**Kick-off: square window cleaning robot**

A large household-appliance manufacturer wants a window cleaning robot to sell under its own label, for people who cannot safely reach the outside of their windows. We would supply 30,000 a year. The price is reopened every year and is expected to fall, so the built cost, without adapter and packing, should be no more than 40 US dollars from the start.

**What it must do**
- Hold itself on upright glass by suction, drive over it and wipe it. Rated suction is 2500 Pa.
- Climb and turn on dry and on freshly wetted glass.
- Clean 0.4 m² a minute, turns included.
- Work on framed and frameless panes, and never drive off an open edge.
- Wet the glass itself, with at least 40 ml of water on board.
- If the mains fails, stay on the glass for at least 15 minutes.

**Limits**
- Footprint up to 240 × 240 mm, for narrow panes; up to 90 mm off the glass, to pass behind blinds; up to 1.1 kg.
- The customer's adapter gives 24 V and 72 W, through a 5.5 × 2.1 mm plug with an M8 locking ring.
- The customer's safety rope has a stiffness of 5 kN/m. It must catch the robot after a fall of 2 m, with nothing breaking off.
- A hand may press on the top with 100 N.
- A 5.6 mm child-finger probe must not reach the fan.
- Use is indoors and outdoors, from 0 to 40 °C, with spray and detergent about.

**Service**
The cloth comes off by hand for washing. A repair shop must be able to change the supply cord and the battery with a screwdriver.

Layout, processes and suppliers are open. Tell me early where a target cannot be met.

The designer's answer:

## What the glass asks for

The robot is planned at 1.0 kg. With 55 ml of water it weighs 10.4 N, taken as 10.5 N. I allow 2 N for the hanging cord and 7 N for the drag of cloth and edge feet, so climbing takes 19.5 N.

A 2 m fall on the rope gives ½kx² = mg(2 m + x). At 1.0 kg and 5 kN/m the rope stretches 91 mm and pulls with about 450 N; a full tank adds 3 %. That is the largest load in the product.

## Layout

| Question | Chosen | Rejected | Why it loses |
|---|---|---|---|
| Running gear | two rubber tracks inside a fixed square cloth | two turning cloth discs | side by side within 240 mm they are at most 120 mm each: 2 × π × 60² mm² × 2500 Pa = 57 N, and the wet cloth itself must grip |
| | | four wheels, two driven | half the load sits on idle wheels, so dry grip falls from 48 to 24 N against 19.5 N |
| Holding without power | worm in each track drive | spur gears and a brake | two more bought parts against the cost aim |
| Edge finding | sprung foot at each corner | infrared aimed at the glass | water and dirt change the reflection |

The fan sits in the centre with a track on each side, the battery and tank ahead and the main board behind. The fan motor stands upright, with its top 57 mm off the glass, inside the neck of the carrying knob. The body is 216 mm over its corner housings and 80 mm high.

## Suction, and who gets the force

The cloth surrounds a 166 mm square opening of 26,800 mm². The pad is a leaky seal. I estimate 2140 Pa on the glass, which gives 57 N on the opening and 16 N under the pad, where the pressure falls to nothing: 73 N.

The pad must take little of this. Its foam is squeezed from 5 to 3.5 mm. At 1.0 kPa over 14,200 mm² it carries 14 to 15 N, and the feet take 4 N, so about 54 N is left for the treads. They grip with an estimated 48 N on dry glass and 19 N on soaked glass. A foam of 2 kPa would take 28 N and leave only 41 N.

The closed 72 mm impeller turns at 20,000 rpm, a tip speed of 75 m/s. The rated 2500 Pa is 0.37 of ρu², within reach of backward-curved blades. The shaft needs 20 mN m, or 42 W. The motor's 10 W of loss goes into an aluminium carrier whose spokes stand in the air stream and warm by an estimated 25 K.

The intake grille has slots 5.2 mm wide, which stop the 5.6 mm probe. Air leaves through eight slots, 48 × 2 mm, at the shell's rim.

## Track drives

| Item | Value |
|---|---|
| Needed to climb, each track | 19.5 N / 2 × 14.3 mm = 0.14 N m |
| Needed by the climbing track in a turn on the spot | 0.33 N m, estimated |
| Reduction | 28 × 36/14 × 34/12 = 204 |
| Given | 4 mN m × 204 × 0.43 = 0.35 N m; limited to 0.5 N m peak |
| Speed | 7300 rpm / 204 × 90 mm = 54 mm/s |

The 0.43 is the estimated efficiency of the greased train. The worm's lead angle is 4.9°, so it holds as long as friction stays above 0.08. So no brake is fitted; holding with greased threads is to be tested.

At peak the last pinion passes 0.5 N m / 10.2 mm = 49 N. With 12 teeth of module 0.6 and 6 mm in mesh, the root sees 49 / (6 × 0.6 × 0.25) = 54 MPa. Acetal bears about 32 MPa for long, so this gear is zinc. The acetal output gear, with a tooth factor of about 0.35, sees 39 MPa at peak but 27 MPa at 0.35 N m; peaks must stay short, and its life is to be tested. Die casting gives the zinc gear both sets of teeth in one shot, where cut steel would cost machine time on 60,000 pieces a year.

The output gear hangs outside the two bronze bushes. Its tooth force, 49 N / cos 20° = 52 N, acts 25.1 mm from the inner bush over a span of 17.4 mm, and loads the outer one with 75 N; the belt adds up to 17 N. On 5 × 4 mm that is 4.6 MPa.

The belt is a bought T5 × 230 with a silicone tread moulded on its back. It runs on fixed centres 74.9 mm apart, so there is no tensioner.

## Finding an open edge

The corner feet stand 100.8 mm from the centre lines. The suction opening begins at 83 mm. A foot has dropped the 1.5 mm that clears its light beam when its axis is 2.1 mm past the edge. That leaves 15.7 mm, or 0.29 s at 54 mm/s, before the chamber opens. The foot can drop 2.4 mm. Its 45° cone is 3.4 mm high, so it rides back onto the glass.

## Catching the fall

The rope hooks into an eye on the supply connector, rated for 800 N. An aramid member in the cord leads the pull to a 7 mm crimped stop inside the shell. The stop bears on a webbed saddle and a screwed clamp. It passes the shell's 7.5 mm cord hole, so a finished cord can be replaced.

## Supply

The fan is limited to 2.3 A, the tracks to 0.55 A and the electronics take 0.05 A: 2.9 A, or 70 W. Sprays and charger therefore pause while the tracks turn or push.

On battery the fan drops to 14,000 rpm and 18 W. Twenty minutes take 6 Wh of the pack's 7.4 Wh.

## Pieces and processes

At 30,000 a year moulds pay for themselves, and the housings share one cheap plastic.

| Pieces | Material | Process and what it asks |
|---|---|---|
| Shell, knob, rings, frame, chassis, track housings and covers, fan hood, tank | ABS | injection moulding; walls mostly 1.6 to 2 mm, draft, few slides |
| Worm wheel, output gear, belt wheels, feet | acetal | injection moulding; worm wheel then hobbed |
| Middle gear | zinc | die casting; drafted teeth, reamed bore |
| Worm | brass C360 | turning |
| Drive shaft | stainless 303 | turning, milled flats |
| Impeller and shroud | PA6-GF30 | injection moulding, welded together |
| Fan carrier | aluminium 5052-H32 | stamping |
| Window, button | PC | injection moulding |
| Boots, filler plug, tread | silicone | compression moulding |
| Cloth, pad foam, gaskets | fabric, foam | die cutting |

Motors, belts, battery, bushes, pins, spray discs, connectors and screws are bought.

## Leads, assembly and service

Each lead ends in a keyed plug on the main board. The leads from the front run along both sides of the fan. After soldering, the boards are coated with acrylic lacquer against damp exhaust air; sockets, switches, buzzer and pressure sensor are masked. Silicone boots close the shell's filler and spray ports, so spills stay outside.

Track units, fan, tank and knob are built as groups. The frame takes feet, gasket and chassis, then the first three groups drop in from above; the knob is screwed to the shell. The shell's leads have loops, so it can stand beside the robot while they are plugged in. Four screws from below close it. They lie under the cloth pad, which peels off its hook tape. To reach cord and battery, the filler plug and boots are pulled out by hand and the same four screws removed.

## Check against the brief

The model that follows does not yet have the better treads asked for in this table; they hold up its release.

| Target | Verdict |
|---|---|
| 2500 Pa rated | not shown: the fan is laid out for 2500 Pa up to an estimated 5 l/s, to be measured. On the glass it is about 2140 Pa, to be tested; the customer is to be asked where it is rated, and if on the glass, the pad must leak less |
| Climb and turn, dry | climbing: 48 N of grip against 19.5 N. A turn on the spot takes 0.33 N m / 14.3 mm = 23 N of one track's 24 N, and 0.33 of its drive's 0.35 N m: thin, to be tested. With foam at its limit of 1.3 kPa each track keeps 22.4 N, too little, so the better treads must cover this as well |
| Climb and turn, wet | **missed** on soaked glass: an estimated 19 N against 19.5 N. It holds, climbs at the edge of slipping and slips in turns. The treads must get a rubber and ribs that grip better through water, chosen by climbing and turning tests on soaked glass; more grip may also raise the torque of a dry turn, where the drives have little left |
| 0.4 m² a minute | 208 mm × 54 mm/s = 0.67 m² a minute on straight runs; with turns, to be tested |
| Framed panes | a window frame shows as a rise in the track motors' current; to be tested |
| Frameless panes | 0.29 s of warning; stopping to be tested |
| Wetting, 40 ml | volume met, 55 ml; the spray's reach on the glass to be tested |
| 15 min without mains | energy for 20 min from a new pack, an aged one at 0 °C to be tested; wet grip of 14 N against 12.5 N is thin, to be tested. The better treads must raise this grip too, so they are also to be chosen by holding on soaked glass with the fan at 14,000 rpm |
| 240 × 240 × 90 mm | met, 216 × 216 × 80 mm |
| 1.1 kg | not shown: 1.0 kg is planned, 1.06 kg with water; the pieces' masses must be added up |
| 24 V, 72 W | 70 W at the nominal current limits, whose tolerances must fit into the 0.1 A left; the connector takes the 5.5 × 2.1 mm plug with M8 ring |
| 2 m fall | eye and stop are rated 800 N against 450 N; saddle, clamp, shell, frame and their screws to be tested |
| 100 N on top | to be tested |
| Finger probe | met, 5.2 mm slots against 5.6 mm |
| 0 to 40 °C, damp, detergent | to be tested, detergent above all on ABS under stress at the screws |
| Cloth, cord, battery | met; a new cord's contacts click into a new plug after threading |
| 40 dollars | not costed, and to be priced before release; served by the worm instead of a brake, the die-cast gear, the bought belt and the shared ABS |

Weak spots that stay open:
- The pad's leak sets the grip and is only estimated, so it must be measured on the first article.
- The corner housings reach 108 mm and the cloth 104 mm, so a 4 mm strip along a window frame and a triangle in each corner stay unwiped. Whether that will do is a question for the customer.
- The worm's centre distance depends on the motor's seat. Where it comes out wide, the teeth overlap little, so the tolerances between them must be summed before release.
- The track gaskets keep as little as 0.4 mm of squeeze at their worst point, by estimate. If they leak there, they must be made thicker.

design.py (build123d, millimetres) builds the pieces and their assembly, and ends with product, the parts list, where each made piece names the folder of its shop programs. Its other words: bodies: what moves as one, the first standing still; joins: how the copies of a body hold; joints: a tree, each at 0 in the pose drawn; holds_by: the pair that keeps a setting, or hand, or load; loose: taken away before the rest moves; lifted: off the floor for this move; stops: copies that meet at the end of a range; couples: gears, screws, belts and cables; followers: pushed along until they touch; rolls: how it runs on the floor; springs: their two ends; cables: drawn only; order: each copy with the way it comes from, and how far; show: about six seconds of the product at work; along: threaded on before the wire is fixed; yearly: how many are made in a year; spec: the ratings, loads, sizes and flows of such a product; drives: what moves each axis. Part 1 of 3:

FILE: design.py
"""Square window cleaning robot. The glass is z = 0, it travels along y, and the cord leaves toward -y."""

import functools
import math

from build123d import *


# Moulding
WALL = 2
THIN_WALL = 1.6
RIB = 1.2
DRAFT = 1
LEAST_DRAFT = 0.6
PLAY = 0.2
LEAD_IN = 0.3
WALL_FILLET, RIB_FILLET, SEAT_FILLET = 0.9, 0.5, 0.4  # inside corners: between walls, at the roots of ribs and bosses, and where another piece lies close

# Thread-forming screws: thread, length, head diameter, head height, pilot hole, clearance hole, boss
SMALL = dict(d=2.2, length=6.5, head=4.2, high=1.8, pilot=1.8, clear=2.5, boss=4.8)
MEDIUM = dict(d=2.6, length=8, head=4.9, high=2.2, pilot=2.1, clear=3, boss=5.6)
LARGE = dict(d=2.9, length=9.5, head=5.5, high=2.4, pilot=2.35, clear=3.3, boss=6.4)
M3 = dict(d=3, length=5, head=5.6, high=2.4, clear=3.4)

# Shell. An outline is: height, half width, corner radius, radius of the sides (0: straight).
HALF = 105
HEIGHT = 80
SEAM_Z = 18
CREST_Z, CREST_R = 64.5, 87.2
SHELL_WALL = [(SEAM_Z, HALF, 4, 0), (43, 104.4, 11, 0), (45.5, 103.2, 11, 0)]
WALL_LEAN = math.degrees(math.atan((HALF - SHELL_WALL[1][1]) / (SHELL_WALL[1][0] - SEAM_Z)))
SHOULDER = [SHELL_WALL[-1], (56, 95.4, 26, 330), (CREST_Z, CREST_R, CREST_R, CREST_R)]
SHOULDER_INSET = (1, 1.8)  # inward and downward, for an even wall
DISH_R, DISH_Z = 83.6, 48
DISH_SPHERE = (DISH_R**2 + (CREST_Z - DISH_Z) ** 2) / (2 * (CREST_Z - DISH_Z))
VENT_AT, VENT_LENGTH, VENT_HEIGHT = 53, 48, 2
RING_OUT, RING_IN, RING_Z, RING_TOP = 86.6, 84.2, 63, 65
RING_PEGS, PEG_D, PEG_LENGTH = 8, 1.5, 1.8
RING_PEG_HOLE = 2.2  # the groove locates the ring, and the pegs only anchor its cement
GLUE_GAP = 0.1
WINDOW_Y, WINDOW_W, WINDOW_H, WINDOW_R, WINDOW_T = 74, 23, 12.6, 3, 1.2
WINDOW_BEZEL, WINDOW_PROUD, WINDOW_BEVEL = 1.2, 0.6, 22
WINDOW_TILT = math.degrees(math.asin(WINDOW_Y / DISH_SPHERE))
WINDOW_HOLE = (17, 6.5)
CORD_D, CORD_Z, COLLAR_D, COLLAR_T, COLLAR_HOLE = 4, 38, 10, 1.2, 7.5
SHELL_SCREW_Z = 39

# The cord's anchor in the shell; its stop passes the collar's hole
CLAMP_Y, CLAMP_SPAN, CLAMP_GRIP, CLAMP_T, CLAMP_W, SADDLE_T = -94.5, 14, 3.4, 3, 7, 2.4
CORD_STOP_D, CORD_STOP_L, CORD_STOP_Y = 7, 8, CLAMP_Y + CLAMP_W / 2
CLAMP_Z = CORD_Z - CLAMP_GRIP / 2

# Knob
KNOB_SEAT_Z, KNOB_SEAM_Z = 48.5, 73
NECK = [(KNOB_SEAT_Z, 26, 16, 300), (58, 26.6, 16.3, 300)]
FLARE = [NECK[-1], (63, 28.6, 17, 220), (66.8, 33.5, 19, 160), (69, 39.4, 21.5, 140)]
KNOB_RIM = [FLARE[-1], (KNOB_SEAM_Z, 40, 22, 140)]
KNOB_ROOM = [(KNOB_SEAT_Z + WALL, 24, 14, 300), (58.3, 24.6, 14.3, 300), (64, 26.9, 15.3, 220), (68.4, 32.3, 17.8, 160), (70.8, 37.8, 19.8, 140), (KNOB_SEAM_Z, 38, 20, 140)]
CAP_RIM = [KNOB_RIM[-1], (74.2, 39.8, 21.8, 140), (77.4, 37.2, 20.5, 140)]
CROWN = [CAP_RIM[-1], (79, 33.2, 19.5, 220), (79.7, 28.8, 18.5, 2000)]
CAP_UNDER_Z = 77.8
CAP_ROOM = [(KNOB_SEAM_Z - 1.6, 36.7, 18.7, 140), (74, 36.5, 18.5, 140), (75.8, 35.5, 18.5, 140), (CAP_UNDER_Z, 28, 18, 2000)]
CAP_LIP = [(KNOB_SEAM_Z - 1.6, 37.65, 19.65, 140), (KNOB_SEAM_Z, 37.8, 19.8, 140)]
TRIM_HALF, TRIM_R, TRIM_W, TRIM_Z = 28.2, 18, 3.2, 78.9
NECK_HOLE, KNOB_SCREW_R, CAP_SCREW_AT, CAP_SCREW_Z = 36, 21.8, 15.8, 68
LEAD_BEARING = 291
BUTTON_Y, BUTTON_D = 13.5, 16
BUTTON_FLANGE, BUTTON_TRAVEL, SWITCH_SIDE, SWITCH_BODY, SWITCH_HEIGHT = 18, 0.3, 6, 3.5, 4.3
BUTTON_FLOAT = 0.3  # under the cap, so that no tolerance holds the switch down

# Frame and pad
FRAME_HALF, FRAME_Z = 105.3, 8
CORNER_AT, CORNER_D, CORNER_Z, CORNER_BLOCK = 100.8, 14.4, 4, 87
FLOOR_Z = FRAME_Z + 2.2
CORNER_CUT = 182  # x + y along the inner face of a corner block
OPENING, OPENING_R = 166, 30
PAD_HALF, PAD_CUT, CLOTH_T = 104, 180, 4
LOOP_T, BACKING_T = 0.5, 5  # the foam is drawn free, into the cloth: it is squeezed to 3.5 when the treads touch the glass
HOOK_LENGTH, HOOK_W, HOOK_T, HOOK_RECESS, HOOK_AT = 46, 10, 1, 0.8, (94, 30)
FRAME_GASKET_W, FRAME_GASKET_T = 5, 4
GUIDE_AT = (20, 82)  # ribs that locate the shell

# Corner probes; u runs from the corner's axis toward the middle, v across it
PROBE_FOOT, PROBE_COLLAR, PROBE_BORE, PROBE_DROP, PROBE_LIFT = 8.2, 10, 4.8, 2.4, 1.6
PROBE_TIP_R = 1.5
PROBE_FLAT = 4.4  # on the collar, which keeps the gate's vestige clear of the guide
CUP_FLOOR_Z = CORNER_Z + THIN_WALL
CAP_Z = SEAM_Z - THIN_WALL
BLADE_T, BLADE_END, BLADE_STEP, BLADE_Z = 1.5, 21.5, 9, (14, 19.1)
SPRING_D, SPRING_WIRE, SPRING_COILS, SPRING_FREE, SPRING_Z = 4.2, 0.3, 12, 22, 3.6
CAP_END, CAP_FIX = 14.5, (11, 6.5)
SENSOR_U, CORNER_BOARD_Z, CORNER_BOARD_FIX, CORNER_BOARD_U, CORNER_BOARD_W = 18.5, 26, (22, 11), (15, 30), 29

# Chassis
CHASSIS_Z = 13
DECK_Z = CHASSIS_Z + WALL
CHASSIS_W, CHASSIS_L, CHASSIS_CUT = 179, 199, 158
GRILLE_HUB, GRILLE_SLOT, GRILLE_RINGS, GRILLE_SPOKES = 4.6, 5.2, 2, 6  # the slots keep a child's finger out
END_RIB_Y = 95
BATTERY_SIZE, BATTERY_Y, BATTERY_PAD_T, BATTERY_PAD_SET = (56, 17, 30), 54, 2, 1.4
BATTERY_Z = DECK_Z + BATTERY_PAD_SET
NIPPLE_AT, NIPPLE_D, NIPPLE_BORE, NIPPLE_TOP = (0, -51), 3, 1.2, 19

# Fan
IMPELLER_R, EYE_R, SHROUD_Z, SHROUD_T, BACK_Z, BACK_T = 36, 18.4, 17, 1.2, 24.5, 1.5
LABYRINTH_R, LABYRINTH_Z = EYE_R + RIB + 0.6, SHROUD_Z - 0.8  # a ring on the deck round the shroud's rim, against air that leaks back to the eye
BLADES, BLADE_SWEEP, IMPELLER_HUB, IMPELLER_HUB_Z = 9, 55, 7.5, 19.5
FAN_KNURL, WORM_KNURL = 0.03, 0.011  # the shafts' knurls stand 0.1 over size and cut into reamed bores; drawn plain at their mean
SEAT_R, SEAT_Z, CARRIER_Z = 41, 28, 29.4
FAN_MOTOR_D, FAN_MOTOR_L, FAN_MOTOR_BOSS, FAN_MOTOR_PCD, FAN_SHAFT = 28, 26, 10, 19, 3
FAN_MOTOR_Z = CARRIER_Z + WALL
FAN_POST_R, GROMMET_D, GROMMET_GROOVE, GROMMET_BORE = 48.5, 11, 8, 5.2
HOOD_Z, HOOD_TOP, HOOD_HOLE = FAN_MOTOR_Z + WALL, 42.5, 31
OUTLET_W, OUTLET_TOP, SKIRT_Z = 44, HOOD_TOP - THIN_WALL - 0.5, FAN_MOTOR_Z + 0.5
CARRIER_HALF, CARRIER_R, CARRIER_WINDOW, SPOKES, SPOKE_W = 42.3, 8, (23, 35.5), 8, 4.5

# Tracks. Their pieces are drawn in the side view: x is the robot's y, y its z, and z the distance from its middle plane
TRACK_X, BELT_W, WELL_W = 60, 16, 20
BELT_PITCH, BELT_TEETH, DRIVE_TEETH, IDLER_TEETH = 5, 46, 18, 14  # T5 pitch
BELT_BAND, BELT_LAND, BELT_TOOTH, TOOTH_ROOT, TOOTH_TIP = 1, 0.42, 1.2, 2.65, 1.8  # T5 section; the land lies so far inside the cords
BELT_BACK, TREAD_DEPTH, TREAD_W = 1.7, 0.5, 1.2  # from the cords to the glass
GUIDE_PLAY, GUIDE_T, GUIDE_HIGH = 0.3, 1.2, 1.3  # the wheels' flanges, which guide the belt
IDLER_PEG, IDLER_PEG_AT = 2.4, 5.7
DRIVE_R, IDLER_R = (n * BELT_PITCH / math.tau for n in (DRIVE_TEETH, IDLER_TEETH))
WHEELBASE = 75
for _ in range(5):  # the belt's length sets the wheelbase
    TOP_SLOPE = 2 * math.atan((DRIVE_R - IDLER_R) / WHEELBASE)
    WHEELBASE = (BELT_TEETH * BELT_PITCH - DRIVE_R * (math.pi + TOP_SLOPE) - IDLER_R * (math.pi - TOP_SLOPE)) / 2
DRIVE_AT, IDLER_AT = (-WHEELBASE / 2, DRIVE_R + BELT_BACK), (WHEELBASE / 2, IDLER_R + BELT_BACK)
WELL_IN, WELL_OUT = TRACK_X - WELL_W / 2, TRACK_X + WELL_W / 2
GEAR_FACE = WELL_OUT + WALL
WELL_ENDS, WELL_TOPS, WELL_R, WELL_Z = (-57, 54), (37, 29), 14, 3
HUB_IN, HUB_OUT = TRACK_X - 6.5, TRACK_X + 6.5
SHAFT_D, SHAFT_SEAT, SHAFT_EDGE, SHAFT_FLAT, SEAT_FLAT, BUSH_D, BUSH_L = 5, 7, 0.2, 1.5, 2.55, 8, 4
IDLER_PIN, GEAR_PIN, GEAR_PLAY = (4, 20), (3, 23.8), 0.1
PIN_HOLD, PIN_END_PLAY = 2.6, 0.8  # ISO 2338 lets the idler's pin be 0.5 too long
IDLER_PIN_Z, GEAR_PIN_Z = TRACK_X - (IDLER_PIN[1] - PIN_END_PLAY) / 2, WELL_OUT + 1
GEAR_PIN_END = GEAR_PIN_Z + GEAR_PIN[1] + PLAY  # the gears' pins are needle rollers to DIN 5402-3, which are never too long
MODULE, OUTPUT_MODULE, PRESSURE_ANGLE, BACKLASH, SHIFT = 0.5, 0.6, 20, 0.1, 0.3
WORM_WHEEL_TEETH, FIRST_PINION, MIDDLE_TEETH, SECOND_PINION, OUTPUT_TEETH = 28, 14, 36, 12, 34
OUTPUT_SPAN, MIDDLE_SPAN, WORM_WHEEL_SPAN = (73.4, 79.4), (80, 84.5), (85.5, 91.5)
MIDDLE_HOLLOW = (3.2, 6.7)  # between hub and rim
MIDDLE_CORE, CORE_DRAFT = 2.5, 2.5  # its bore as cast
MIDDLE_BEARING, WORM_WHEEL_BEARING = 75, -10  # direction of each gear's axis from the one that it drives
WORM_D, WORM_L, WORM_OVERHANG, WORM_LEAD = 5.8, 10, 3.5, math.pi * MODULE
WHEEL_LEAD = math.pi * WORM_WHEEL_TEETH * WORM_D  # of the worm wheel's helix
MOTOR_D, MOTOR_L, MOTOR_BOSS, MOTOR_HOLES, MOTOR_SHAFT, MOTOR_SHAFT_L = 24.4, 30.8, 6.4, 17, 2, 16  # 370 size
MOTOR_WALL, MOTOR_PLAY = (-10.6, -8.5), 0.04
GEARBOX_OUT, GEARBOX_WALL, GEARBOX_R, POCKET_OUT, POCKET_R = 94.5, 1.8, 3.3, 82, 13.2
END_LEAN, END_GAP = 4, 0.3  # of the gear cover's open end, along which its mould shuts off
FLANGE_Z, FLANGE_ENDS, TRACK_GASKET_T, TRACK_GASKET_W = DECK_Z + 1.2, (-68.5, 65.5), 2, 3.5
GEARBOX = [(MOTOR_WALL[0], FLANGE_Z), (MOTOR_WALL[0], 51.5), (-17, 51.5), (-26, 44.5), (-41, 42), (-51, 30), (-51, FLANGE_Z)]
GEAR_COVER_SCREWS, TRACK_COVER_SCREWS = [(-35, 47.5), (-55.5, 35.5), (-19.5, 11)], [(-8, 11), (17, 11)]
GEAR_COVER_DOWELS, DOWEL_D, DOWEL_PLAY = [(-26.5, 47.7), (-54.5, 24)], 3, 0.1
TRACK_COVER_SEAT = 56
TRACK_SCREWS = [(x, y) for x in (TRACK_X - 5.5, TRACK_X + 6.5) for y in (FLANGE_ENDS[0] + 4, FLANGE_ENDS[1] - 4)]
LUG_X, LUG_Y, OUTER_LUG_Y, LUG_W, LUG_T = 41.2, 23, 28, 10, 3  # two lugs on the track cover, and one on the housing just past the motor, hold the deck up against the suction
COVER_LUGS, HOUSING_LUGS = [(LUG_X, side * LUG_Y) for side in (1, -1)], [(2 * TRACK_X - LUG_X, OUTER_LUG_Y)]
LUG_SCREWS = COVER_LUGS + HOUSING_LUGS
TRACK_RATIO = WORM_WHEEL_TEETH * MIDDLE_TEETH / FIRST_PINION * OUTPUT_TEETH / SECOND_PINION
TRACK_MOTOR_RPM, FAN_RPM = 7300, 20000

# Tank and spray, on the leading side
TANK_W, TANK_BACK, TANK_Z, TANK_TOP, TANK_R = 116, 66, 18, 45, 4
SPRAY_TILT, SPRAY_X, SPRAY_Y, SPRAY_Z = 20, 36, 91.4, 31.5
PORT_SILL, SPRAY_PORT, FILLER_PORT, FILLER_PORT_R, SPOUT_D = 21.6, 14, (38, 19), 6, 8.6
BOOT_WALL, BOOT_GRIP, BOOT_LIP, BOOT_LIP_T, BOOT_BARB = 1.2, 0.2, 1.3, 0.6, 0.7
NECK_GRIP = 0.5
DISC_D, DISC_T, SEAL_BORE, SEAL_CORD, SEAL_SET = 16, 0.7, 13, 1.5, 1.2
NOZZLE_D, NOZZLE_BORE, NOZZLE_L, NOZZLE_SCREW, WICK_D, WICK_L = 20, 16.8, 4.6, 12, 7, 26
WICK_PRESS = 0.2  # it is wedged between the tank's back and the disc
TANK_VENT_AT, TANK_VENT_D, PATCH_D, PATCH_T = (50, -8), 2, 7, 0.3
FILLER_AT, FILLER_D, FILLER_BORE, FILLER_L, PLUG_GRIP = (0, -1.5), 12, 9, 2.2, 0.25
PLUG_TAB_TOP, PLUG_TAB_W, PLUG_TAB_T, PLUG_BEAD = 13, 7, 2, 3.2
TETHER_AT, TETHER_BOSS, TETHER_HOLE = (13, FILLER_AT[1]), 5.4, 2.6
TANK_EAR_Z, TANK_SCREWS = 26, [(side * 62.5, 81) for side in (1, -1)]

# Boards
BOARD_T, SMALL_BOARD_T = 1.6, 1.2
MAIN_BOARD_Z = 28
MAIN_BOARD = [(-68, -99), (68, -99), (68, -70), (42, -70), (42, -44), (-42, -44), (-42, -70), (-68, -70)]  # clear of the track units and their screws
BUTTON_BOARD_Z, BUTTON_BOARD_W, BUTTON_BOARD_Y, BUTTON_BOARD_SCREWS = 70, 22, (-10, 29), [(0, 1.5), (0, 25.5)]
WINDOW_BOARD_Z, WINDOW_BOARD_SIZE = 51.5, (56, 14)
WINDOW_BOARD_SCREWS = [(side * 15.5, WINDOW_Y) for side in (1, -1)]
BUTTON_PADS, WINDOW_PADS, CORNER_PADS, WIRE_PITCH = (0, -6.5), (23, WINDOW_Y), (26.5, 0), 2.2
PRESSURE_SENSOR_SIZE, PRESSURE_PORT_L, OPTICAL_SWITCH_SIZE, OPTICAL_SLOT = (7, 7, 3.2), 5, (6, 13, 10.8), (5, 7.6)
# JST series: pitch, length beyond the end pins, width, height of the socket, height with the plug
JST = {"PH": (2, 1.95, 4.5, 6, 8), "XH": (2.5, 2.45, 5.75, 7, 9.8), "VH": (3.96, 1.95, 8.5, 10.9, 16.5)}
VH_HOLE = 1.7
# Sockets on the main board: series, ways, x, y, turn
SOCKETS = {
    "supply": ("VH", 2, 0, -73.5, 0),
    "battery": ("XH", 3, -29, -49, 0),
    "fan": ("XH", 6, -14.2, -49, 0),
    "button": ("PH", 4, 13, -48.5, 0),
    "window": ("PH", 3, 25, -48.5, 0),
    "right motor": ("PH", 2, 48, -74, 0),
    "left motor": ("PH", 2, -48, -74, 0),
    "right spray": ("PH", 2, 37.5, -64.5, 0),
    "left spray": ("PH", 2, -37.5, -64.5, 0),
    "front right corner": ("PH", 3, 56.3, -74, 0),
    "front left corner": ("PH", 3, -56.3, -74, 0),
    "rear left corner": ("PH", 3, -64.5, -76, 90),
    "rear right corner": ("PH", 3, 64.5, -76, 90),
}
INLET_D, INLET_L, INLET_Y = 11, 22, -170  # the locking connector at the cord's end
EYE_D, EYE_HOLE, EYE_T = 12, 5, 5


def four(x, y):
    return [(x, y), (-x, y), (-x, -y), (x, -y)]


def polar(r, degrees, about=(0, 0)):
    return (about[0] + r * math.cos(math.radians(degrees)), about[1] + r * math.sin(math.radians(degrees)))


def lean(height, degrees=DRAFT):
    return abs(height) * math.tan(math.radians(degrees))


def wall_at(z):
    """How far the shell's side stands from the middle at that height."""
    return HALF - lean(z - SEAM_Z, WALL_LEAN)


SHELL_SCREWS = four(95, 60)
CHASSIS_SCREWS = four(66, 92) + [(side * 94, 0) for side in (1, -1)] + [(0, -END_RIB_Y)]
FRONT_SCREWS, FRONT_BOSS_Z = [(0, END_RIB_Y)], 20.6  # a shorter chassis screw, whose boss stays under the filler boot
MAIN_BOARD_SCREWS = [(side * x, y) for side in (1, -1) for x, y in ((62.5, -85), (38.2, -49))]
MAIN_BOARD_RESTS = [(side * 18, -87) for side in (1, -1)]
CLAMP_SCREWS = [(side * CLAMP_SPAN / 2, CLAMP_Y) for side in (1, -1)]
KNOB_SCREWS = [polar(KNOB_SCREW_R, 90 * k) for k in range(4)]
CAP_SCREWS = four(CAP_SCREW_AT, CAP_SCREW_AT)
FAN_POSTS = [polar(FAN_POST_R, 45 + 90 * k) for k in range(4)]
FAN_MOTOR_SCREWS = [polar(FAN_MOTOR_PCD / 2, 90 + 120 * k) for k in range(3)]
RING_PEG_PLACES = [polar((RING_OUT + RING_IN) / 2, 360 * (k + 0.5) / RING_PEGS) for k in range(RING_PEGS)]
TRIM_PEG_PLACES = [polar(TRIM_HALF - TRIM_W / 2, angle) for angle in (0, 180, 270)]
MIDDLE_AT = polar(OUTPUT_MODULE * (OUTPUT_TEETH + SECOND_PINION) / 2, MIDDLE_BEARING, DRIVE_AT)
WORM_WHEEL_AT = polar(MODULE * (MIDDLE_TEETH + FIRST_PINION) / 2, WORM_WHEEL_BEARING, MIDDLE_AT)
MOTOR_X, MOTOR_Z = sum(WORM_WHEEL_SPAN) / 2, WORM_WHEEL_AT[1] + (MODULE * WORM_WHEEL_TEETH + WORM_D) / 2
CORNERS = [Rot(0, 0, 90 * k) * Pos(CORNER_AT, CORNER_AT) * Rot(0, 0, 225) for k in range(4)]
WINDOW_PLACE = Pos(0, 0, DISH_Z + DISH_SPHERE) * Rot(WINDOW_TILT, 0, 0) * Pos(0, 0, WINDOW_PROUD - DISH_SPHERE)
NOZZLES = [Pos(x, SPRAY_Y, SPRAY_Z) * Rot(-90 - SPRAY_TILT, 0, 0) for x in (SPRAY_X, -SPRAY_X)]
FILLER = Pos(0, SPRAY_Y, SPRAY_Z) * Rot(-90 - SPRAY_TILT, 0, 0)
FILLER_PORT_AT, *SPRAY_PORTS_AT = [(x, PORT_SILL + high / 2) for x, high in ((0, FILLER_PORT[1]), (SPRAY_X, SPRAY_PORT), (-SPRAY_X, SPRAY_PORT))]
FILLER_BOOT, *SPRAY_BOOTS = [Pos(x, wall_at(z), z) * Rot(WALL_LEAN - 90, 0, 0) for x, z in (FILLER_PORT_AT, *SPRAY_PORTS_AT)]
ON_BASE = (Align.CENTER, Align.CENTER, Align.MIN)


# Features that many pieces share


def pull(sketch, start, end, draft=DRAFT, mode=Mode.ADD, on=Location()):
    """Extrudes a sketch from one height to another; it narrows on its way by the draft."""
    for face in sketch.faces():
        face = face if face.normal_at().Z * (end - start) > 0 else -face
        extrude(on * Pos(0, 0, start) * face, amount=abs(end - start), taper=draft, mode=mode)


def posts(places, d, root, tip, draft=DRAFT, mode=Mode.ADD, on=Location()):
    """Round posts or pockets, d across at the tip and wider toward the root."""
    wide = d / 2 + lean(tip - root, draft)
    with Locations(*[on * Pos(x, y, min(root, tip)) for x, y in places]):
        if draft:
            Cone(*((wide, d / 2) if tip > root else (d / 2, wide)), abs(tip - root), align=ON_BASE, mode=mode)
        else:
            Cylinder(d / 2, abs(tip - root), align=ON_BASE, mode=mode)


def holes(places, d, mouth, end, lead_in=0, on=Location()):
    """Straight holes, with a chamfer at the mouth if asked."""
    posts(places, d, mouth, end, 0, Mode.SUBTRACT, on)
    if lead_in:
        posts(places, d, mouth, mouth + math.copysign(lead_in, end - mouth), 45, Mode.SUBTRACT, on)


def pilots(places, screw, mouth, floor, on=Location()):
    """Drafted holes in which a screw forms its thread."""
    posts(places, screw["pilot"] - 2 * lean(floor - mouth, LEAST_DRAFT), mouth, floor, LEAST_DRAFT, Mode.SUBTRACT, on)
    posts(places, screw["pilot"] - 0.1, mouth, mouth + math.copysign(LEAD_IN, floor - mouth), 45, Mode.SUBTRACT, on)


def screw_bosses(places, screw, root, tip, floor, draft=DRAFT, on=Location()):
    posts(places, screw["boss"], root, tip, draft, on=on)
    pilots(places, screw, tip, floor, on)


def core_tall_bosses(places, d, underside, pilot_floor, on=Location()):
    """Hollows from below, which keep the wall even and the pilots' core pins short."""
    posts(places, d, underside, pilot_floor - WALL, LEAST_DRAFT, Mode.SUBTRACT, on)


def screw_towers(places, screw, mouth, tip):
    """Hollow towers: the screw goes in at the mouth, and its head bears one wall short of the tip."""
    pocket = screw["head"] + 0.7
    posts(places, pocket + 2 * RIB, mouth + 1, tip, LEAST_DRAFT)
    posts(places, pocket, mouth, tip - WALL, LEAST_DRAFT, Mode.SUBTRACT)
    holes(places, screw["clear"], tip, tip - WALL)


def polygon(points, radius=0):
    with BuildSketch(mode=Mode.PRIVATE) as sketch:
        with BuildLine():
            Polyline(*points, close=True)
        make_face()
        if radius:
            fillet(sketch.vertices(), radius)
    return sketch.sketch


def rectangle(x0, x1, y0, y1, radius=0):
    return polygon([(x0, y0), (x1, y0), (x1, y1), (x0, y1)], radius)


def square(half, radius):
    return rectangle(-half, half, -half, half, radius)


def octagon(x, y, cut, radius):
    """A rectangle whose corners are cut off along x + y = cut."""
    return polygon([(x, cut - x), (cut - y, y), (y - cut, y), (-x, cut - x), (-x, x - cut), (y - cut, -y), (cut - y, -y), (x, x - cut)], radius)


def outline(z, half, corner, side):
    """A square with round corners and bulging sides; a circle, if all three sizes are alike."""
    if corner == side:
        centre, angle = 0, 30
    elif side:
        centre = (math.sqrt(2 * (side - corner) ** 2 - (side - half) ** 2) - (side - half)) / 2
        angle = math.degrees(math.asin(centre / (side - corner)))
    else:
        centre, angle = half - corner, 0
    x, y = polar(corner, angle, (centre, centre))
    with BuildSketch(Plane.XY.offset(z), mode=Mode.PRIVATE) as sketch:
        with BuildLine():
            for quarter in range(4):
                turned = lambda *points: [Vector(p).rotate(Axis.Z, 90 * quarter) for p in points]
                if side:
                    ThreePointArc(*turned((x, -y), (half, 0), (x, y)))
                else:
                    Line(*turned((x, -y), (x, y)))
                ThreePointArc(*turned((x, y), polar(corner, 45, (centre, centre)), (y, x)))
        make_face()
    return sketch.sketch


def blend(rows, ruled=False, mode=Mode.ADD):
    loft([outline(*row) for row in rows], ruled=ruled, mode=mode)


def inset(row, inward, downward=0):
    z, half, corner, side = row
    return (z - downward, half - inward, corner - inward, side and side - inward)


def spin(points, mode=Mode.ADD):
    """Revolves a section of (radius, height) points about z."""
    revolve(Plane.XZ * polygon(points), Axis.Z, mode=mode)


def band(outer, inner):
    with BuildSketch(mode=Mode.PRIVATE) as sketch:
        add(outer)
        add(inner, mode=Mode.SUBTRACT)
    return sketch.sketch


def circle(r, at=(0, 0)):
    with BuildSketch(mode=Mode.PRIVATE) as sketch:
        with Locations(at):
            Circle(r)
    return sketch.sketch


def slot(a, b, width):
    with BuildSketch(mode=Mode.PRIVATE) as sketch:
        with Locations(Pos((a[0] + b[0]) / 2, (a[1] + b[1]) / 2) * Rot(0, 0, math.degrees(math.atan2(b[1] - a[1], b[0] - a[0])))):
            SlotCenterToCenter(math.dist(a, b), width)
    return sketch.sketch


def rib(a, b, root, tip, thickness=RIB, on=Location()):
    pull(slot(a, b, thickness + 2 * lean(tip - root, LEAST_DRAFT)), root, tip, LEAST_DRAFT, on=on)


def roots(piece, z, way=1):
    """The inside corners in which walls, ribs and bosses rise from a floor at that height; with way = -1, in which they hang from it."""
    floors = piece.faces().filter_by(Plane.XY).filter_by(lambda face: abs(face.center().Z - z) < 0.001 and face.normal_at().Z * way > 0)
    rims = set(floors.edges())
    return ShapeList(edge for face in piece.faces() for edge in face.edges() if edge in rims and (face.center().Z - z) * way > 0.01)


def longest(edges):
    """The longest run of edges that join end to end."""
    run = max(Wire.combine(edges), key=lambda wire: wire.length)
    return edges.filter_by(lambda edge: run.distance_to(edge @ 0.5) < 0.001)


def round_posts(piece, places, root, tip, radius=RIB_FILLET):
    """Fillets the roots of the free-standing posts at those places."""
    circles = roots(piece, root, math.copysign(1, tip - root)).filter_by(GeomType.CIRCLE)
    fillet(circles.filter_by(lambda edge: any(math.dist(tuple(edge.arc_center)[:2], at) < 0.001 for at in places)), radius)


# Shell and knob


def dish_height(r, below=0):
    return DISH_Z + DISH_SPHERE - math.sqrt((DISH_SPHERE + below) ** 2 - r**2)


def dish(rim, below, beyond):
    """Section of all that lies above the dish, or above a face so far below it."""
    with BuildSketch(Plane.XZ, mode=Mode.PRIVATE) as sketch:
        with BuildLine():
            ThreePointArc(*[(r, dish_height(r, below)) for r in (0, rim / 2, rim)])
            Polyline((rim, dish_height(rim, below)), *beyond, (0, HEIGHT), (0, dish_height(0, below)))
        make_face()
    return sketch.sketch


def neck_opening():
    """Room for the fan motor, with a notch for the button's lead."""
    return circle(NECK_HOLE / 2) + slot((0, 0), polar(NECK_HOLE / 2 + 2.5, LEAD_BEARING), 4.4)


def vents():
    """Air outlets in the shell's rim, two a side."""
    return [Rot(0, 0, 90 * k) * rectangle(HALF - 3, HALF + 1, y - VENT_LENGTH / 2, y + VENT_LENGTH / 2) for k in range(4) for y in (VENT_AT, -VENT_AT)]


def filler_port(more=0):
    wide, high = (size / 2 + more for size in FILLER_PORT)
    return rectangle(-wide, wide, -high, high, FILLER_PORT_R + more)


def spray_port(more=0):
    return circle(SPRAY_PORT / 2 + more)


def shell_ports():
    """Place and outline of the cord's hole, the filler's port and the nozzles' ports."""
    leading = lambda x, z: Pos(x, HALF + 1, z) * Rot(90, 0, 0)
    return [(Pos(0, -HALF - 1, CORD_Z) * Rot(-90, 0, 0), circle(COLLAR_HOLE / 2)), (leading(*FILLER_PORT_AT), filler_port()), *[(leading(*at), spray_port()) for at in SPRAY_PORTS_AT]]


def cord_saddle():
    """The cord's stop bears on its notched wall and on the clamp; three webs lead the safety rope's pull into the shell's side and shoulder"""
    middle, top = CORD_STOP_Y - SADDLE_T / 2, CLAMP_Z + CLAMP_GRIP
    notch = polygon([(-CORD_D / 2 - 0.2, CLAMP_Z - 2), (CORD_D / 2 + 0.2, CLAMP_Z - 2), (CORD_D / 2, top), (-CORD_D / 2, top)], 1.2)
    with BuildPart() as saddle:
        rib(*[(x, middle) for x, _ in CLAMP_SCREWS], CREST_Z, CLAMP_Z, SADDLE_T)
        extrude(Plane.XZ.offset(-middle) * notch, amount=SADDLE_T, both=True, mode=Mode.SUBTRACT)
        posts(CLAMP_SCREWS, MEDIUM["boss"], CREST_Z, CLAMP_Z, LEAST_DRAFT)
        rib((0, middle), (0, -HALF), CREST_Z, CORD_Z + COLLAR_D / 2, THIN_WALL)
        for x, y in CLAMP_SCREWS:
            rib((x, y), (x, -HALF), CREST_Z, CLAMP_Z, THIN_WALL)
            rib((x, y - CLAMP_W / 2 - THIN_WALL / 2 - 0.1), (x, -HALF), CLAMP_Z + 1, CLAMP_Z - CLAMP_T, THIN_WALL - 0.1)
    return saddle.part


def make_shell():
    under_groove = RING_Z - WALL
    under_rim = math.sqrt((DISH_SPHERE + WALL) ** 2 - (DISH_Z + DISH_SPHERE - under_groove) ** 2)
    shoulder_room = [inset(SHELL_WALL[1], WALL, -0.9), *[inset(row, *SHOULDER_INSET) for row in SHOULDER[1:]]]
    battery_top = BATTERY_Z + BATTERY_SIZE[2] + BATTERY_PAD_SET
    with BuildPart() as room:
        blend([inset(SHELL_WALL[0], WALL, 1), shoulder_room[0]], ruled=True)
        blend(shoulder_room)
        crease = shoulder_room[0][0]
        fillet(room.edges().filter_by_position(Axis.Z, crease - 0.01, crease + 0.01), WALL_FILLET)
        revolve(dish(under_rim, WALL, [(HALF, under_groove), (HALF, HEIGHT)]), Axis.Z, mode=Mode.SUBTRACT)
        blend([inset(NECK[0], -1.5, WALL), inset(NECK[0], -4.5, -1.5)], mode=Mode.SUBTRACT)
        # Bosses for the frame and the window board, and ribs that hold the battery down
        posts(SHELL_SCREWS, LARGE["boss"], CREST_Z, SHELL_SCREW_Z, mode=Mode.SUBTRACT)
        fillet(room.edges(Select.NEW), WALL_FILLET)
        posts(WINDOW_BOARD_SCREWS, SMALL["boss"], CREST_Z, WINDOW_BOARD_Z + SMALL_BOARD_T, mode=Mode.SUBTRACT)
        fillet(room.edges(Select.NEW), RIB_FILLET)
        for x in (-18, 0, 18):
            pull(slot((x, BATTERY_Y - 6), (x, BATTERY_Y + 6), RIB + 0.3), CREST_Z - 6, battery_top, LEAST_DRAFT, Mode.SUBTRACT)
            fillet(room.edges(Select.NEW), RIB_FILLET)
        add(cord_saddle(), mode=Mode.SUBTRACT)
        fillet(room.edges(Select.NEW), RIB_FILLET)
    with BuildPart() as shell:
        blend(SHELL_WALL, ruled=True)
        blend(SHOULDER)
        revolve(dish(DISH_R, 0, [(DISH_R + 0.2, HEIGHT)]), Axis.Z, mode=Mode.SUBTRACT)
        # Bezel, seat and opening of the window
        pull(rectangle(-WINDOW_W / 2 - WINDOW_BEZEL - 0.5, WINDOW_W / 2 + WINDOW_BEZEL + 0.5, -WINDOW_H / 2 - WINDOW_BEZEL - 0.5, WINDOW_H / 2 + WINDOW_BEZEL + 0.5, WINDOW_R + WINDOW_BEZEL), -WINDOW_T, 0, WINDOW_BEVEL, on=WINDOW_PLACE)
        add(room.part, mode=Mode.SUBTRACT)
        pull(window_outline(GLUE_GAP), 0, -WINDOW_T, WINDOW_BEVEL, Mode.SUBTRACT, WINDOW_PLACE)
        pull(rectangle(-WINDOW_HOLE[0] / 2, WINDOW_HOLE[0] / 2, WINDOW_Y - WINDOW_HOLE[1] / 2, WINDOW_Y + WINDOW_HOLE[1] / 2, 2), WINDOW_BOARD_Z, CREST_Z, 0, Mode.SUBTRACT)
        # Groove of the large ring
        revolve(Plane.XZ * rectangle(RING_IN - GLUE_GAP, RING_OUT + GLUE_GAP, RING_Z, RING_TOP + 1, SEAT_FILLET), Axis.Z, mode=Mode.SUBTRACT)
        holes(RING_PEG_PLACES, RING_PEG_HOLE, RING_Z + SEAT_FILLET, under_groove - 0.5)
        # Seat of the knob, with room for the fan motor
        blend([inset(NECK[0], -PLAY), inset(NECK[0], -PLAY - 0.2, -4)], mode=Mode.SUBTRACT)
        pull(neck_opening(), KNOB_SEAT_Z, KNOB_SEAT_Z - 2 * WALL, 0, Mode.SUBTRACT)
        holes(KNOB_SCREWS, MEDIUM["clear"], KNOB_SEAT_Z, KNOB_SEAT_Z - 2 * WALL)
        pilots(SHELL_SCREWS, LARGE, SHELL_SCREW_Z, SHELL_SCREW_Z + LARGE["length"] + 1)
        pilots(WINDOW_BOARD_SCREWS, SMALL, WINDOW_BOARD_Z + SMALL_BOARD_T, WINDOW_BOARD_Z + SMALL["length"] + 0.8)
        pilots(CLAMP_SCREWS, MEDIUM, CLAMP_Z, CLAMP_Z + 14)
        for vent in vents():
            pull(vent, SEAM_Z, SEAM_Z + VENT_HEIGHT, 20, Mode.SUBTRACT)
        # The cord's hole; ports for the nozzles and the filler in the leading side
        for place, port in shell_ports():
            pull(port, 0, 2 * WALL, 0, Mode.SUBTRACT, place)
    return shell.part


def make_large_ring():
    with BuildPart() as ring:
        spin([(RING_IN, RING_Z), (RING_OUT, RING_Z), (RING_OUT, RING_TOP), (RING_IN, RING_TOP)])
        fillet(ring.edges().group_by(Axis.Z)[-1].filter_by(GeomType.CIRCLE), 0.5)
        # Lead-in and pegs
        fillet(ring.edges().group_by(Axis.Z)[0].filter_by(GeomType.CIRCLE), SEAT_FILLET)
        posts(RING_PEG_PLACES, PEG_D, RING_Z, RING_Z - PEG_LENGTH, 0)
    return ring.part


def window_outline(more=0):
    return rectangle(-WINDOW_W / 2 - more, WINDOW_W / 2 + more, -WINDOW_H / 2 - more, WINDOW_H / 2 + more, WINDOW_R + more)


def make_window():
    with BuildPart() as window:
        pull(window_outline(), 0, -WINDOW_T, WINDOW_BEVEL)
    return window.part


def make_knob_body():
    floor = KNOB_SEAT_Z + WALL
    with BuildPart() as knob:
        blend(NECK, ruled=True)
        blend(FLARE)
        blend(KNOB_RIM, ruled=True)
        # Hollow, with bosses for the shell's screws and towers for the cap's
        blend(KNOB_ROOM, ruled=True, mode=Mode.SUBTRACT)
        pull(neck_opening(), KNOB_SEAT_Z, floor, 0, Mode.SUBTRACT)
        posts(KNOB_SCREWS, MEDIUM["boss"], floor - 1, floor + 6.5)
        pilots(KNOB_SCREWS, MEDIUM, KNOB_SEAT_Z, floor + 5)
        screw_towers(CAP_SCREWS, MEDIUM, KNOB_SEAT_Z, CAP_SCREW_Z)
    return knob.part


def trim_outline(more=0):
    return band(square(TRIM_HALF + more, TRIM_R + more), square(TRIM_HALF - TRIM_W - more, TRIM_R - TRIM_W - more))


def make_knob_cap():
    with BuildPart() as cap:
        blend(CAP_RIM, ruled=True)
        blend(CROWN)
        pull(square(TRIM_HALF - TRIM_W / 2, TRIM_R - TRIM_W / 2), TRIM_Z, HEIGHT, 0)
        pull(trim_outline(GLUE_GAP), TRIM_Z, HEIGHT, 0, Mode.SUBTRACT)
        # Lip, hollow and bosses
        blend(CAP_LIP, ruled=True)
        blend(CAP_ROOM, ruled=True, mode=Mode.SUBTRACT)
        screw_bosses(CAP_SCREWS, MEDIUM, CAP_UNDER_Z + 0.5, CAP_SCREW_Z, CAP_UNDER_Z)
        screw_bosses(BUTTON_BOARD_SCREWS, SMALL, CAP_UNDER_Z + 0.5, BUTTON_BOARD_Z + BOARD_T, CAP_UNDER_Z)
        holes(TRIM_PEG_PLACES, PEG_D + GLUE_GAP, TRIM_Z, CAP_UNDER_Z - 1)
        holes([(0, BUTTON_Y)], BUTTON_D + 2 * PLAY, HEIGHT, CAP_UNDER_Z, LEAD_IN)
    return cap.part


def make_small_ring():
    with BuildPart() as ring:
        pull(trim_outline(), TRIM_Z, HEIGHT, 0)
        fillet(ring.edges().group_by(Axis.Z)[-1], 0.4)
        posts(TRIM_PEG_PLACES, PEG_D, TRIM_Z, TRIM_Z - PEG_LENGTH, 0)
    return ring.part


def make_button():
    top, shoulder, flange = BUTTON_D / 2, CAP_UNDER_Z - BUTTON_FLOAT, CAP_UNDER_Z - BUTTON_FLOAT - RIB
    with BuildPart() as button:
        # Flange and hollow
        spin([(0, HEIGHT), (top, HEIGHT), (top, shoulder), (BUTTON_FLANGE / 2, shoulder), (BUTTON_FLANGE / 2, flange), (top - RIB, flange), (top - RIB - 0.1, HEIGHT - 1.4), (0, HEIGHT - 1.4)])
        fillet(button.edges().group_by(Axis.Z)[-1], 0.4)
        posts([(0, 0)], 2, HEIGHT - 1, BUTTON_BOARD_Z + BOARD_T + SWITCH_HEIGHT)
    return button.part


def make_cord_collar():
    """The cord's grommet. Its barb passes the shell's hole and spreads behind it."""
    neck, bore = COLLAR_HOLE / 2, CORD_D / 2
    with BuildPart() as collar:
        spin([(bore, -WALL - 2), (neck - 0.3, -WALL - 2), (neck + 0.6, -WALL - 0.5), (neck + 0.6, -WALL - 0.2), (neck, -WALL - 0.2), (neck, 0), (COLLAR_D / 2, 0), (COLLAR_D / 2, COLLAR_T - 0.4), (COLLAR_D / 2 - 0.4, COLLAR_T), (bore + 1.2, COLLAR_T), (bore + 0.5, COLLAR_T + 1.2), (bore, COLLAR_T + 1.2)])
    return collar.part


# Frame, corners and pad


def corner_block(inward):
    """Plan of the deeper part of the frame at a corner."""
    near, far, cut = CORNER_BLOCK + inward, FRAME_HALF - inward - lean(SEAM_Z - FRAME_Z) - 0.15, CORNER_CUT + inward * math.sqrt(2)
    return polygon([(far, near), (far, CORNER_AT), (CORNER_AT, far), (near, far), (near, cut - near), (cut - near, near)], 1)


def hook_places():
    return [Rot(0, 0, 90 * k) * Pos(HOOK_AT[0], side * HOOK_AT[1]) for k in range(4) for side in (1, -1)]


def hook_outline(more=0):
    return rectangle(-HOOK_W / 2 - more, HOOK_W / 2 + more, -HOOK_LENGTH / 2 - more, HOOK_LENGTH / 2 + more, 2)

def make_frame():
    inside, corner = FRAME_HALF - WALL, CORNERS[0]
    with BuildPart() as housing:
        posts([(0, 0)], CORNER_D - 2 * lean(SEAM_Z - CORNER_Z), SEAM_Z, CORNER_Z)
        fillet(housing.edges().group_by(Axis.Z)[0], 1.5)
    with BuildPart() as quarter:
        pull(square(FRAME_HALF, 7), SEAM_Z, FRAME_Z)
        fillet(quarter.edges().group_by(Axis.Z)[0], 1)
        pull(square(inside, 5), SEAM_Z, FLOOR_Z, mode=Mode.SUBTRACT)
        pull(square(OPENING / 2, OPENING_R), FRAME_Z, FLOOR_Z, 0, Mode.SUBTRACT)
        pull(rectangle(0, 2 * HALF, 0, 2 * HALF), 0, HEIGHT, 0, Mode.INTERSECT)
        pull(corner_block(0), FLOOR_Z - 0.5, CORNER_Z)
        pull(corner_block(WALL), FLOOR_Z, CUP_FLOOR_Z, mode=Mode.SUBTRACT)
        add(corner * housing.part)
        # The probe's guide, the cap's seat and the posts of the sensor board
        pull(corner_cap_outline(PLAY), CAP_Z, SEAM_Z, 0, Mode.SUBTRACT, corner)
        posts([(0, 0)], PROBE_COLLAR + PLAY, CAP_Z, CUP_FLOOR_Z, LEAST_DRAFT, Mode.SUBTRACT, corner)
        holes([(0, 0)], PROBE_FOOT + PLAY, CUP_FLOOR_Z, CORNER_Z, LEAD_IN, corner)
        pull(rectangle(0, BLADE_STEP, -BLADE_T / 2 - 0.4, BLADE_T / 2 + 0.4), CAP_Z, CUP_FLOOR_Z, LEAST_DRAFT, Mode.SUBTRACT, corner)
        screw_bosses(pair(CAP_FIX), SMALL, CUP_FLOOR_Z - 0.5, CAP_Z, CUP_FLOOR_Z + 0.5, on=corner)
        screw_bosses(pair(CORNER_BOARD_FIX), SMALL, FLOOR_Z - 0.5, CORNER_BOARD_Z, CORNER_BOARD_Z - SMALL["length"], on=corner)
        core_tall_bosses(pair(CORNER_BOARD_FIX), SMALL["clear"], FRAME_Z, CORNER_BOARD_Z - SMALL["length"], corner)
        # Seats of the hook strips, and ribs that locate the shell
        for turn, side in ((0, 1), (90, -1)):
            pull(hook_outline(PLAY), FRAME_Z, FRAME_Z + HOOK_RECESS, 0, Mode.SUBTRACT, Rot(0, 0, turn) * Pos(HOOK_AT[0], side * HOOK_AT[1]))
            for y in GUIDE_AT:
                rib((inside - 2.4, side * y), (HALF - WALL - PLAY - RIB / 2, side * y), FLOOR_Z - 0.5, SEAM_Z + WALL, on=Rot(0, 0, turn))
                rib((inside - 2, side * y), (inside, side * y), FLOOR_Z - 0.5, SEAM_Z - 0.5, RIB + 0.3, Rot(0, 0, turn))
    with BuildPart() as frame:
        with PolarLocations(0, 4):
            add(quarter.part)
        # Towers for the screws
        screw_towers(SHELL_SCREWS, LARGE, FRAME_Z, SHELL_SCREW_Z)
        screw_towers(CHASSIS_SCREWS, LARGE, FRAME_Z, CHASSIS_Z)
        screw_towers(FRONT_SCREWS, MEDIUM, FRAME_Z, CHASSIS_Z)
    return frame.part


def pair(at):
    return [at, (at[0], -at[1])]


def corner_cap_outline(more=0):
    reach = (FRAME_HALF - WALL - CORNER_AT - 2 * PLAY + more) * math.sqrt(2)
    wide, end = CAP_FIX[1] + 3.5 + more, CAP_END + more
    with BuildSketch(mode=Mode.PRIVATE) as sketch:
        Circle(PROBE_COLLAR / 2 + 0.6 + more)
        add(polygon([(0, -reach), (wide - reach, -wide), (end, -wide), (end, wide), (wide - reach, wide), (0, reach)]))
    return sketch.sketch


def make_corner_cap():
    """Closes the corner housing, seats the spring and stops the probe"""
    with BuildPart() as cap:
        pull(corner_cap_outline(), CAP_Z, SEAM_Z, 0)
        pull(slot((BLADE_STEP - 0.8, 0), (CAP_END, 0), BLADE_T + 1), CAP_Z, SEAM_Z, 0, Mode.SUBTRACT)
        posts([(0, 0)], 2.8, CAP_Z, CAP_Z - 4)
        posts(pair(CAP_FIX)[1:], SMALL["pilot"] - PLAY, CAP_Z, CAP_Z - 2.5, 0)
        holes([CAP_FIX], SMALL["clear"], CAP_Z, SEAM_Z)
    return cap.part


def make_probe():
    """Its blade leaves the beam when the foot has dropped 1.5 over an edge; its 45 degree cone is higher than the whole drop, and rides back up"""
    collar, top, foot = CUP_FLOOR_Z + PROBE_DROP, CAP_Z - PROBE_LIFT, PROBE_FOOT / 2 - lean(CUP_FLOOR_Z + PROBE_DROP, LEAST_DRAFT)
    blade = [(0, collar), (BLADE_STEP, collar), (BLADE_STEP + 1, BLADE_Z[0]), (BLADE_END, BLADE_Z[0]), (BLADE_END - 0.2, BLADE_Z[1]), (BLADE_STEP, BLADE_Z[1]), (BLADE_STEP - 1, top), (0, top)]
    with BuildPart() as flag:
        pull(rectangle(0, BLADE_END + 1, -BLADE_T / 2, BLADE_T / 2), collar, BLADE_Z[1], LEAST_DRAFT)
        extrude(Plane.XZ * polygon(blade), amount=BLADE_T, both=True, mode=Mode.INTERSECT)
    with BuildPart() as probe:
        with BuildSketch(Plane.XZ):
            with BuildLine():
                tip = ThreePointArc(*[polar(PROBE_TIP_R, angle, (0, PROBE_TIP_R)) for angle in (-90, -60, -45)])
                Polyline(tip @ 1, (foot, foot - PROBE_TIP_R * (math.sqrt(2) - 1)), (PROBE_FOOT / 2, collar), (0, collar), (0, 0))
            make_face()
        revolve(axis=Axis.Z)
        posts([(0, 0)], PROBE_COLLAR - 2 * lean(top - collar, LEAST_DRAFT), collar, top, LEAST_DRAFT)
        pull(rectangle(-PROBE_COLLAR, -PROBE_FLAT + lean(top - collar, LEAST_DRAFT), -PROBE_COLLAR / 2, PROBE_COLLAR / 2), top, collar, LEAST_DRAFT, Mode.SUBTRACT)
        add(flag.part)
        posts([(0, 0)], PROBE_BORE - PLAY, top, SPRING_Z, LEAST_DRAFT, Mode.SUBTRACT)
    return probe.part


def make_probe_spring():
    with BuildPart() as spring:
        pull(band(circle(SPRING_D / 2), circle(SPRING_D / 2 - SPRING_WIRE)), 0, CAP_Z - SPRING_Z, 0)
    return spring.part


def pad_outline(less=0):
    return band(octagon(PAD_HALF - less, PAD_HALF - less, PAD_CUT - 2 * less, 12), square(OPENING / 2 + less, OPENING_R + less))


def make_cloth():
    with BuildPart() as cloth:
        pull(pad_outline(), 0, CLOTH_T, 0)
    return cloth.part


def make_pad_backing():
    """Fine-celled hypersoft polyether foam, 1.0 kPa (1.3 at most) at 30 % squeeze. It is a leaky seal: with the cloth it passes some 9 l/s at 2500 Pa."""
    with BuildPart() as backing:
        pull(pad_outline(0.5), 0, BACKING_T, 0)
    return backing.part


def make_pad_loop():
    """Loop fabric, sewn over the foam, which clings to the hook strips"""
    with BuildPart() as loop:
        pull(pad_outline(0.5), 0, LOOP_T, 0)
    return loop.part


def make_hook_strip():
    with BuildPart() as strip:
        pull(hook_outline(), 0, HOOK_T, 0)
    return strip.part


def frame_gasket_outline():
    inner = OPENING / 2 + 0.5
    return band(square(inner + FRAME_GASKET_W, OPENING_R + 0.5 + FRAME_GASKET_W), square(inner, OPENING_R + 0.5))


def make_frame_gasket():
    """Extra-soft closed-cell EPDM sponge, ASTM D1056 2A0, 12 kPa at most at 30 % squeeze; a firmer one bows the frame away from the deck"""
    with BuildPart() as gasket:
        pull(frame_gasket_outline(), 0, FRAME_GASKET_T, 0)
    return gasket.part


# Chassis


def track_opening(more=0, side=1):
    """The hole in the chassis that a track unit reaches through."""
    near, far, pocket = WELL_IN - WALL - 2 * PLAY - more, GEAR_FACE + 2 * PLAY + more, POCKET_OUT + 2 * PLAY + more
    back, front = WELL_ENDS[0] - 0.5 - more, WELL_ENDS[1] + 0.5 + more
    low, high = DRIVE_AT[0] - POCKET_R - 0.8 - more, GEAR_COVER_SCREWS[2][0] + 4.5 + more
    return polygon([(side * x, y) for x, y in [(near, back), (far, back), (far, low), (pocket, low), (pocket, high), (far, high), (far, front), (near, front)]], 0.8)


def flange_lean(x):
    return lean(GEAR_FACE - x, LEAST_DRAFT)


def make_chassis():
    length, width = BATTERY_SIZE[0] / 2 + PLAY, BATTERY_SIZE[1] / 2 + PLAY
    with BuildSketch() as plate:
        add(octagon(CHASSIS_W / 2, CHASSIS_L / 2, CHASSIS_CUT, 4))
        for x, y in CHASSIS_SCREWS:
            add(slot((x, y), (0.9 * x, 0.9 * y), 10))
        for side in (1, -1):
            add(track_opening(0, side), mode=Mode.SUBTRACT)
    with BuildSketch() as grille:
        for ring in range(GRILLE_RINGS):
            inner = GRILLE_HUB + ring * (GRILLE_SLOT + RIB)
            add(band(circle(inner + GRILLE_SLOT), circle(inner)))
        with PolarLocations(0, GRILLE_SPOKES):
            add(rectangle(0, EYE_R, -THIN_WALL / 2, THIN_WALL / 2), mode=Mode.SUBTRACT)
        fillet(grille.vertices(), RIB_FILLET)
    with BuildPart() as fan_seat:
        spin([(SEAT_R - WALL - 0.2, DECK_Z), (SEAT_R + 0.2, DECK_Z), (SEAT_R, SEAT_Z), (SEAT_R - WALL, SEAT_Z)])
        spin([(EYE_R - 2, DECK_Z), (EYE_R - 0.6, DECK_Z), (EYE_R - 0.7, SHROUD_Z + 0.6), (EYE_R - 1.8, SHROUD_Z + 0.6)])
        spin([(LABYRINTH_R, DECK_Z), (LABYRINTH_R + RIB, DECK_Z), (LABYRINTH_R + RIB - 0.05, LABYRINTH_Z), (LABYRINTH_R + 0.05, LABYRINTH_Z)])
        posts(FAN_POSTS, GROMMET_GROOVE, DECK_Z, CARRIER_Z - WALL)
        posts(FAN_POSTS, GROMMET_BORE, CARRIER_Z - WALL, HOOD_Z, LEAST_DRAFT)
        pilots(FAN_POSTS, MEDIUM, HOOD_Z, HOOD_Z - MEDIUM["length"])
    with BuildPart() as fittings:
        # Battery pocket
        pull(rectangle(-length - 1.9, length + 1.9, BATTERY_Y - width - 1.9, BATTERY_Y + width + 1.9, 2.5), DECK_Z, DECK_Z + 20, LEAST_DRAFT)
        pull(rectangle(-length - 0.3, length + 0.3, BATTERY_Y - width - 0.3, BATTERY_Y + width + 0.3, 1.4), DECK_Z + 20, DECK_Z, LEAST_DRAFT, Mode.SUBTRACT)
        # Posts for board and tank
        screw_bosses(MAIN_BOARD_SCREWS, MEDIUM, DECK_Z, MAIN_BOARD_Z, DECK_Z)
        posts(MAIN_BOARD_RESTS, 2.6, DECK_Z, MAIN_BOARD_Z)
        screw_bosses(TANK_SCREWS, MEDIUM, DECK_Z, TANK_EAR_Z, DECK_Z)
        posts(CHASSIS_SCREWS, LARGE["boss"], DECK_Z, DECK_Z + 8)
        posts(FRONT_SCREWS, MEDIUM["boss"], DECK_Z, FRONT_BOSS_Z)
        # Stiffening ribs; the tank rests on the front ones
        for side in (1, -1):
            rib((-56, side * END_RIB_Y), (56, side * END_RIB_Y), DECK_Z, TANK_Z)
            rib((side * 8, RIB - SEAT_R), (side * 8, PLAY - END_RIB_Y), DECK_Z, TANK_Z + 5)
            for x in (12, 36):
                rib((side * x, TANK_BACK + 1), (side * x, SPRAY_Y - 10), DECK_Z, TANK_Z + 0.1)
            rib((side * 28, -36), (side * 28, 3 - END_RIB_Y), DECK_Z, TANK_Z + 2)
    with BuildPart() as track_bosses:
        for x, y in TRACK_SCREWS + LUG_SCREWS:
            posts([(x, y), (-x, y)], MEDIUM["boss"], CHASSIS_Z + 1, FLANGE_Z + flange_lean(x), 0)
            posts([(x, y), (-x, y)], MEDIUM["boss"] - 0.2, CHASSIS_Z + 1, FRAME_Z)
    with BuildPart() as chassis:
        pull(plate.sketch, CHASSIS_Z, DECK_Z, 0)
        add([*fan_seat.solids(), *fittings.solids()])
        fillet(roots(chassis, DECK_Z), RIB_FILLET)
        add(track_bosses.solids())
        fillet(roots(chassis, CHASSIS_Z, -1), RIB_FILLET)
        posts([NIPPLE_AT], NIPPLE_D - 0.1, DECK_Z, NIPPLE_TOP)
        pull(grille.sketch, DECK_Z + RIB_FILLET, CHASSIS_Z, LEAST_DRAFT, Mode.SUBTRACT)
        pilots([(side * x, y) for x, y in TRACK_SCREWS + LUG_SCREWS for side in (1, -1)], MEDIUM, FLANGE_Z + 1, FRAME_Z + 1.3)
        pilots(CHASSIS_SCREWS, LARGE, CHASSIS_Z, DECK_Z + 6.5)
        pilots(FRONT_SCREWS, MEDIUM, CHASSIS_Z, FRONT_BOSS_Z - 1)
        core_tall_bosses(FAN_POSTS, GROMMET_GROOVE - 2 * THIN_WALL, CHASSIS_Z, HOOD_Z - MEDIUM["length"])
        holes([NIPPLE_AT], NIPPLE_BORE, NIPPLE_TOP, CHASSIS_Z)
    return chassis.part


def make_cord_clamp():
    with BuildPart() as clamp:
        pull(slot((-CLAMP_SPAN / 2, 0), (CLAMP_SPAN / 2, 0), CLAMP_W), 0, CLAMP_T)
        holes([(x, 0) for x, _ in CLAMP_SCREWS], MEDIUM["clear"], 0, CLAMP_T)
    return clamp.part


def battery_pad_outline():
    return rectangle(3 - BATTERY_SIZE[0] / 2, BATTERY_SIZE[0] / 2 - 3, 1.5 - BATTERY_SIZE[1] / 2, BATTERY_SIZE[1] / 2 - 1.5, 2)


def make_battery_pad():
    with BuildPart() as pad:
        pull(battery_pad_outline(), 0, BATTERY_PAD_T, 0)
    return pad.part


# Fan


def blade_outline(thickness):
    """A blade that curves back from the eye to the rim; the fan turns anticlockwise."""
    inner, outer = EYE_R + 1.4, IMPELLER_R - 1.6
    with BuildSketch(mode=Mode.PRIVATE) as sketch:
        with BuildLine(mode=Mode.PRIVATE) as camber:
            ThreePointArc(polar(inner, 0), polar((inner + outer) / 2, -0.56 * BLADE_SWEEP), polar(outer, -BLADE_SWEEP))
        with PolarLocations(0, BLADES):
            SlotArc(camber.edges()[0], thickness)
    return sketch.sketch


def make_impeller(bore=FAN_SHAFT):
    with BuildPart() as impeller:
        posts([(0, 0)], 2 * IMPELLER_R, BACK_Z, BACK_Z + BACK_T, 0)
        pull(blade_outline(RIB + 0.15), BACK_Z, SHROUD_Z + SHROUD_T - 0.3, LEAST_DRAFT)
        posts([(0, 0)], IMPELLER_HUB, BACK_Z, IMPELLER_HUB_Z, 12)
        fillet(roots(impeller, BACK_Z, -1), BACK_T / 2)
        holes([(0, 0)], bore, BACK_Z + BACK_T, IMPELLER_HUB_Z, LEAD_IN + (FAN_SHAFT - bore) / 2)
    return impeller.part


def make_impeller_shroud():
    top = SHROUD_Z + SHROUD_T
    with BuildPart() as shroud:
        spin([(EYE_R, DECK_Z + 0.8), (EYE_R + 1.1, DECK_Z + 0.8), (EYE_R + RIB, SHROUD_Z), (IMPELLER_R, SHROUD_Z), (IMPELLER_R, top), (EYE_R, top)])
        pull(blade_outline(RIB + 0.1), top, top - 0.3, 0, Mode.SUBTRACT)
    return shroud.part


def fan_ears(d):
    return [slot(post, (0.86 * post[0], 0.86 * post[1]), d) for post in FAN_POSTS]


def make_fan_carrier():
    """An aluminium plate, which is also the motor's heat sink: its spokes stand in the air from the impeller, and the motor's 10 W warm it by 25 K."""
    half = lambda r: lean(r, 180 / SPOKES) - SPOKE_W / 2 / math.cos(math.pi / SPOKES)
    inner, outer = CARRIER_WINDOW
    with BuildSketch() as plate:
        add(square(CARRIER_HALF, CARRIER_R))
        with PolarLocations(0, SPOKES, 180 / SPOKES):
            add(polygon([(inner, -half(inner)), (outer, -half(outer)), (outer, half(outer)), (inner, half(inner))], 2), mode=Mode.SUBTRACT)
    with BuildPart() as carrier:
        pull(plate.sketch, 0, WALL, 0)
        holes([(0, 0)], FAN_MOTOR_BOSS + PLAY, 0, WALL)
        holes(FAN_MOTOR_SCREWS, M3["clear"], 0, WALL)
        holes(FAN_POSTS, GROMMET_GROOVE, 0, WALL)
    return carrier.part
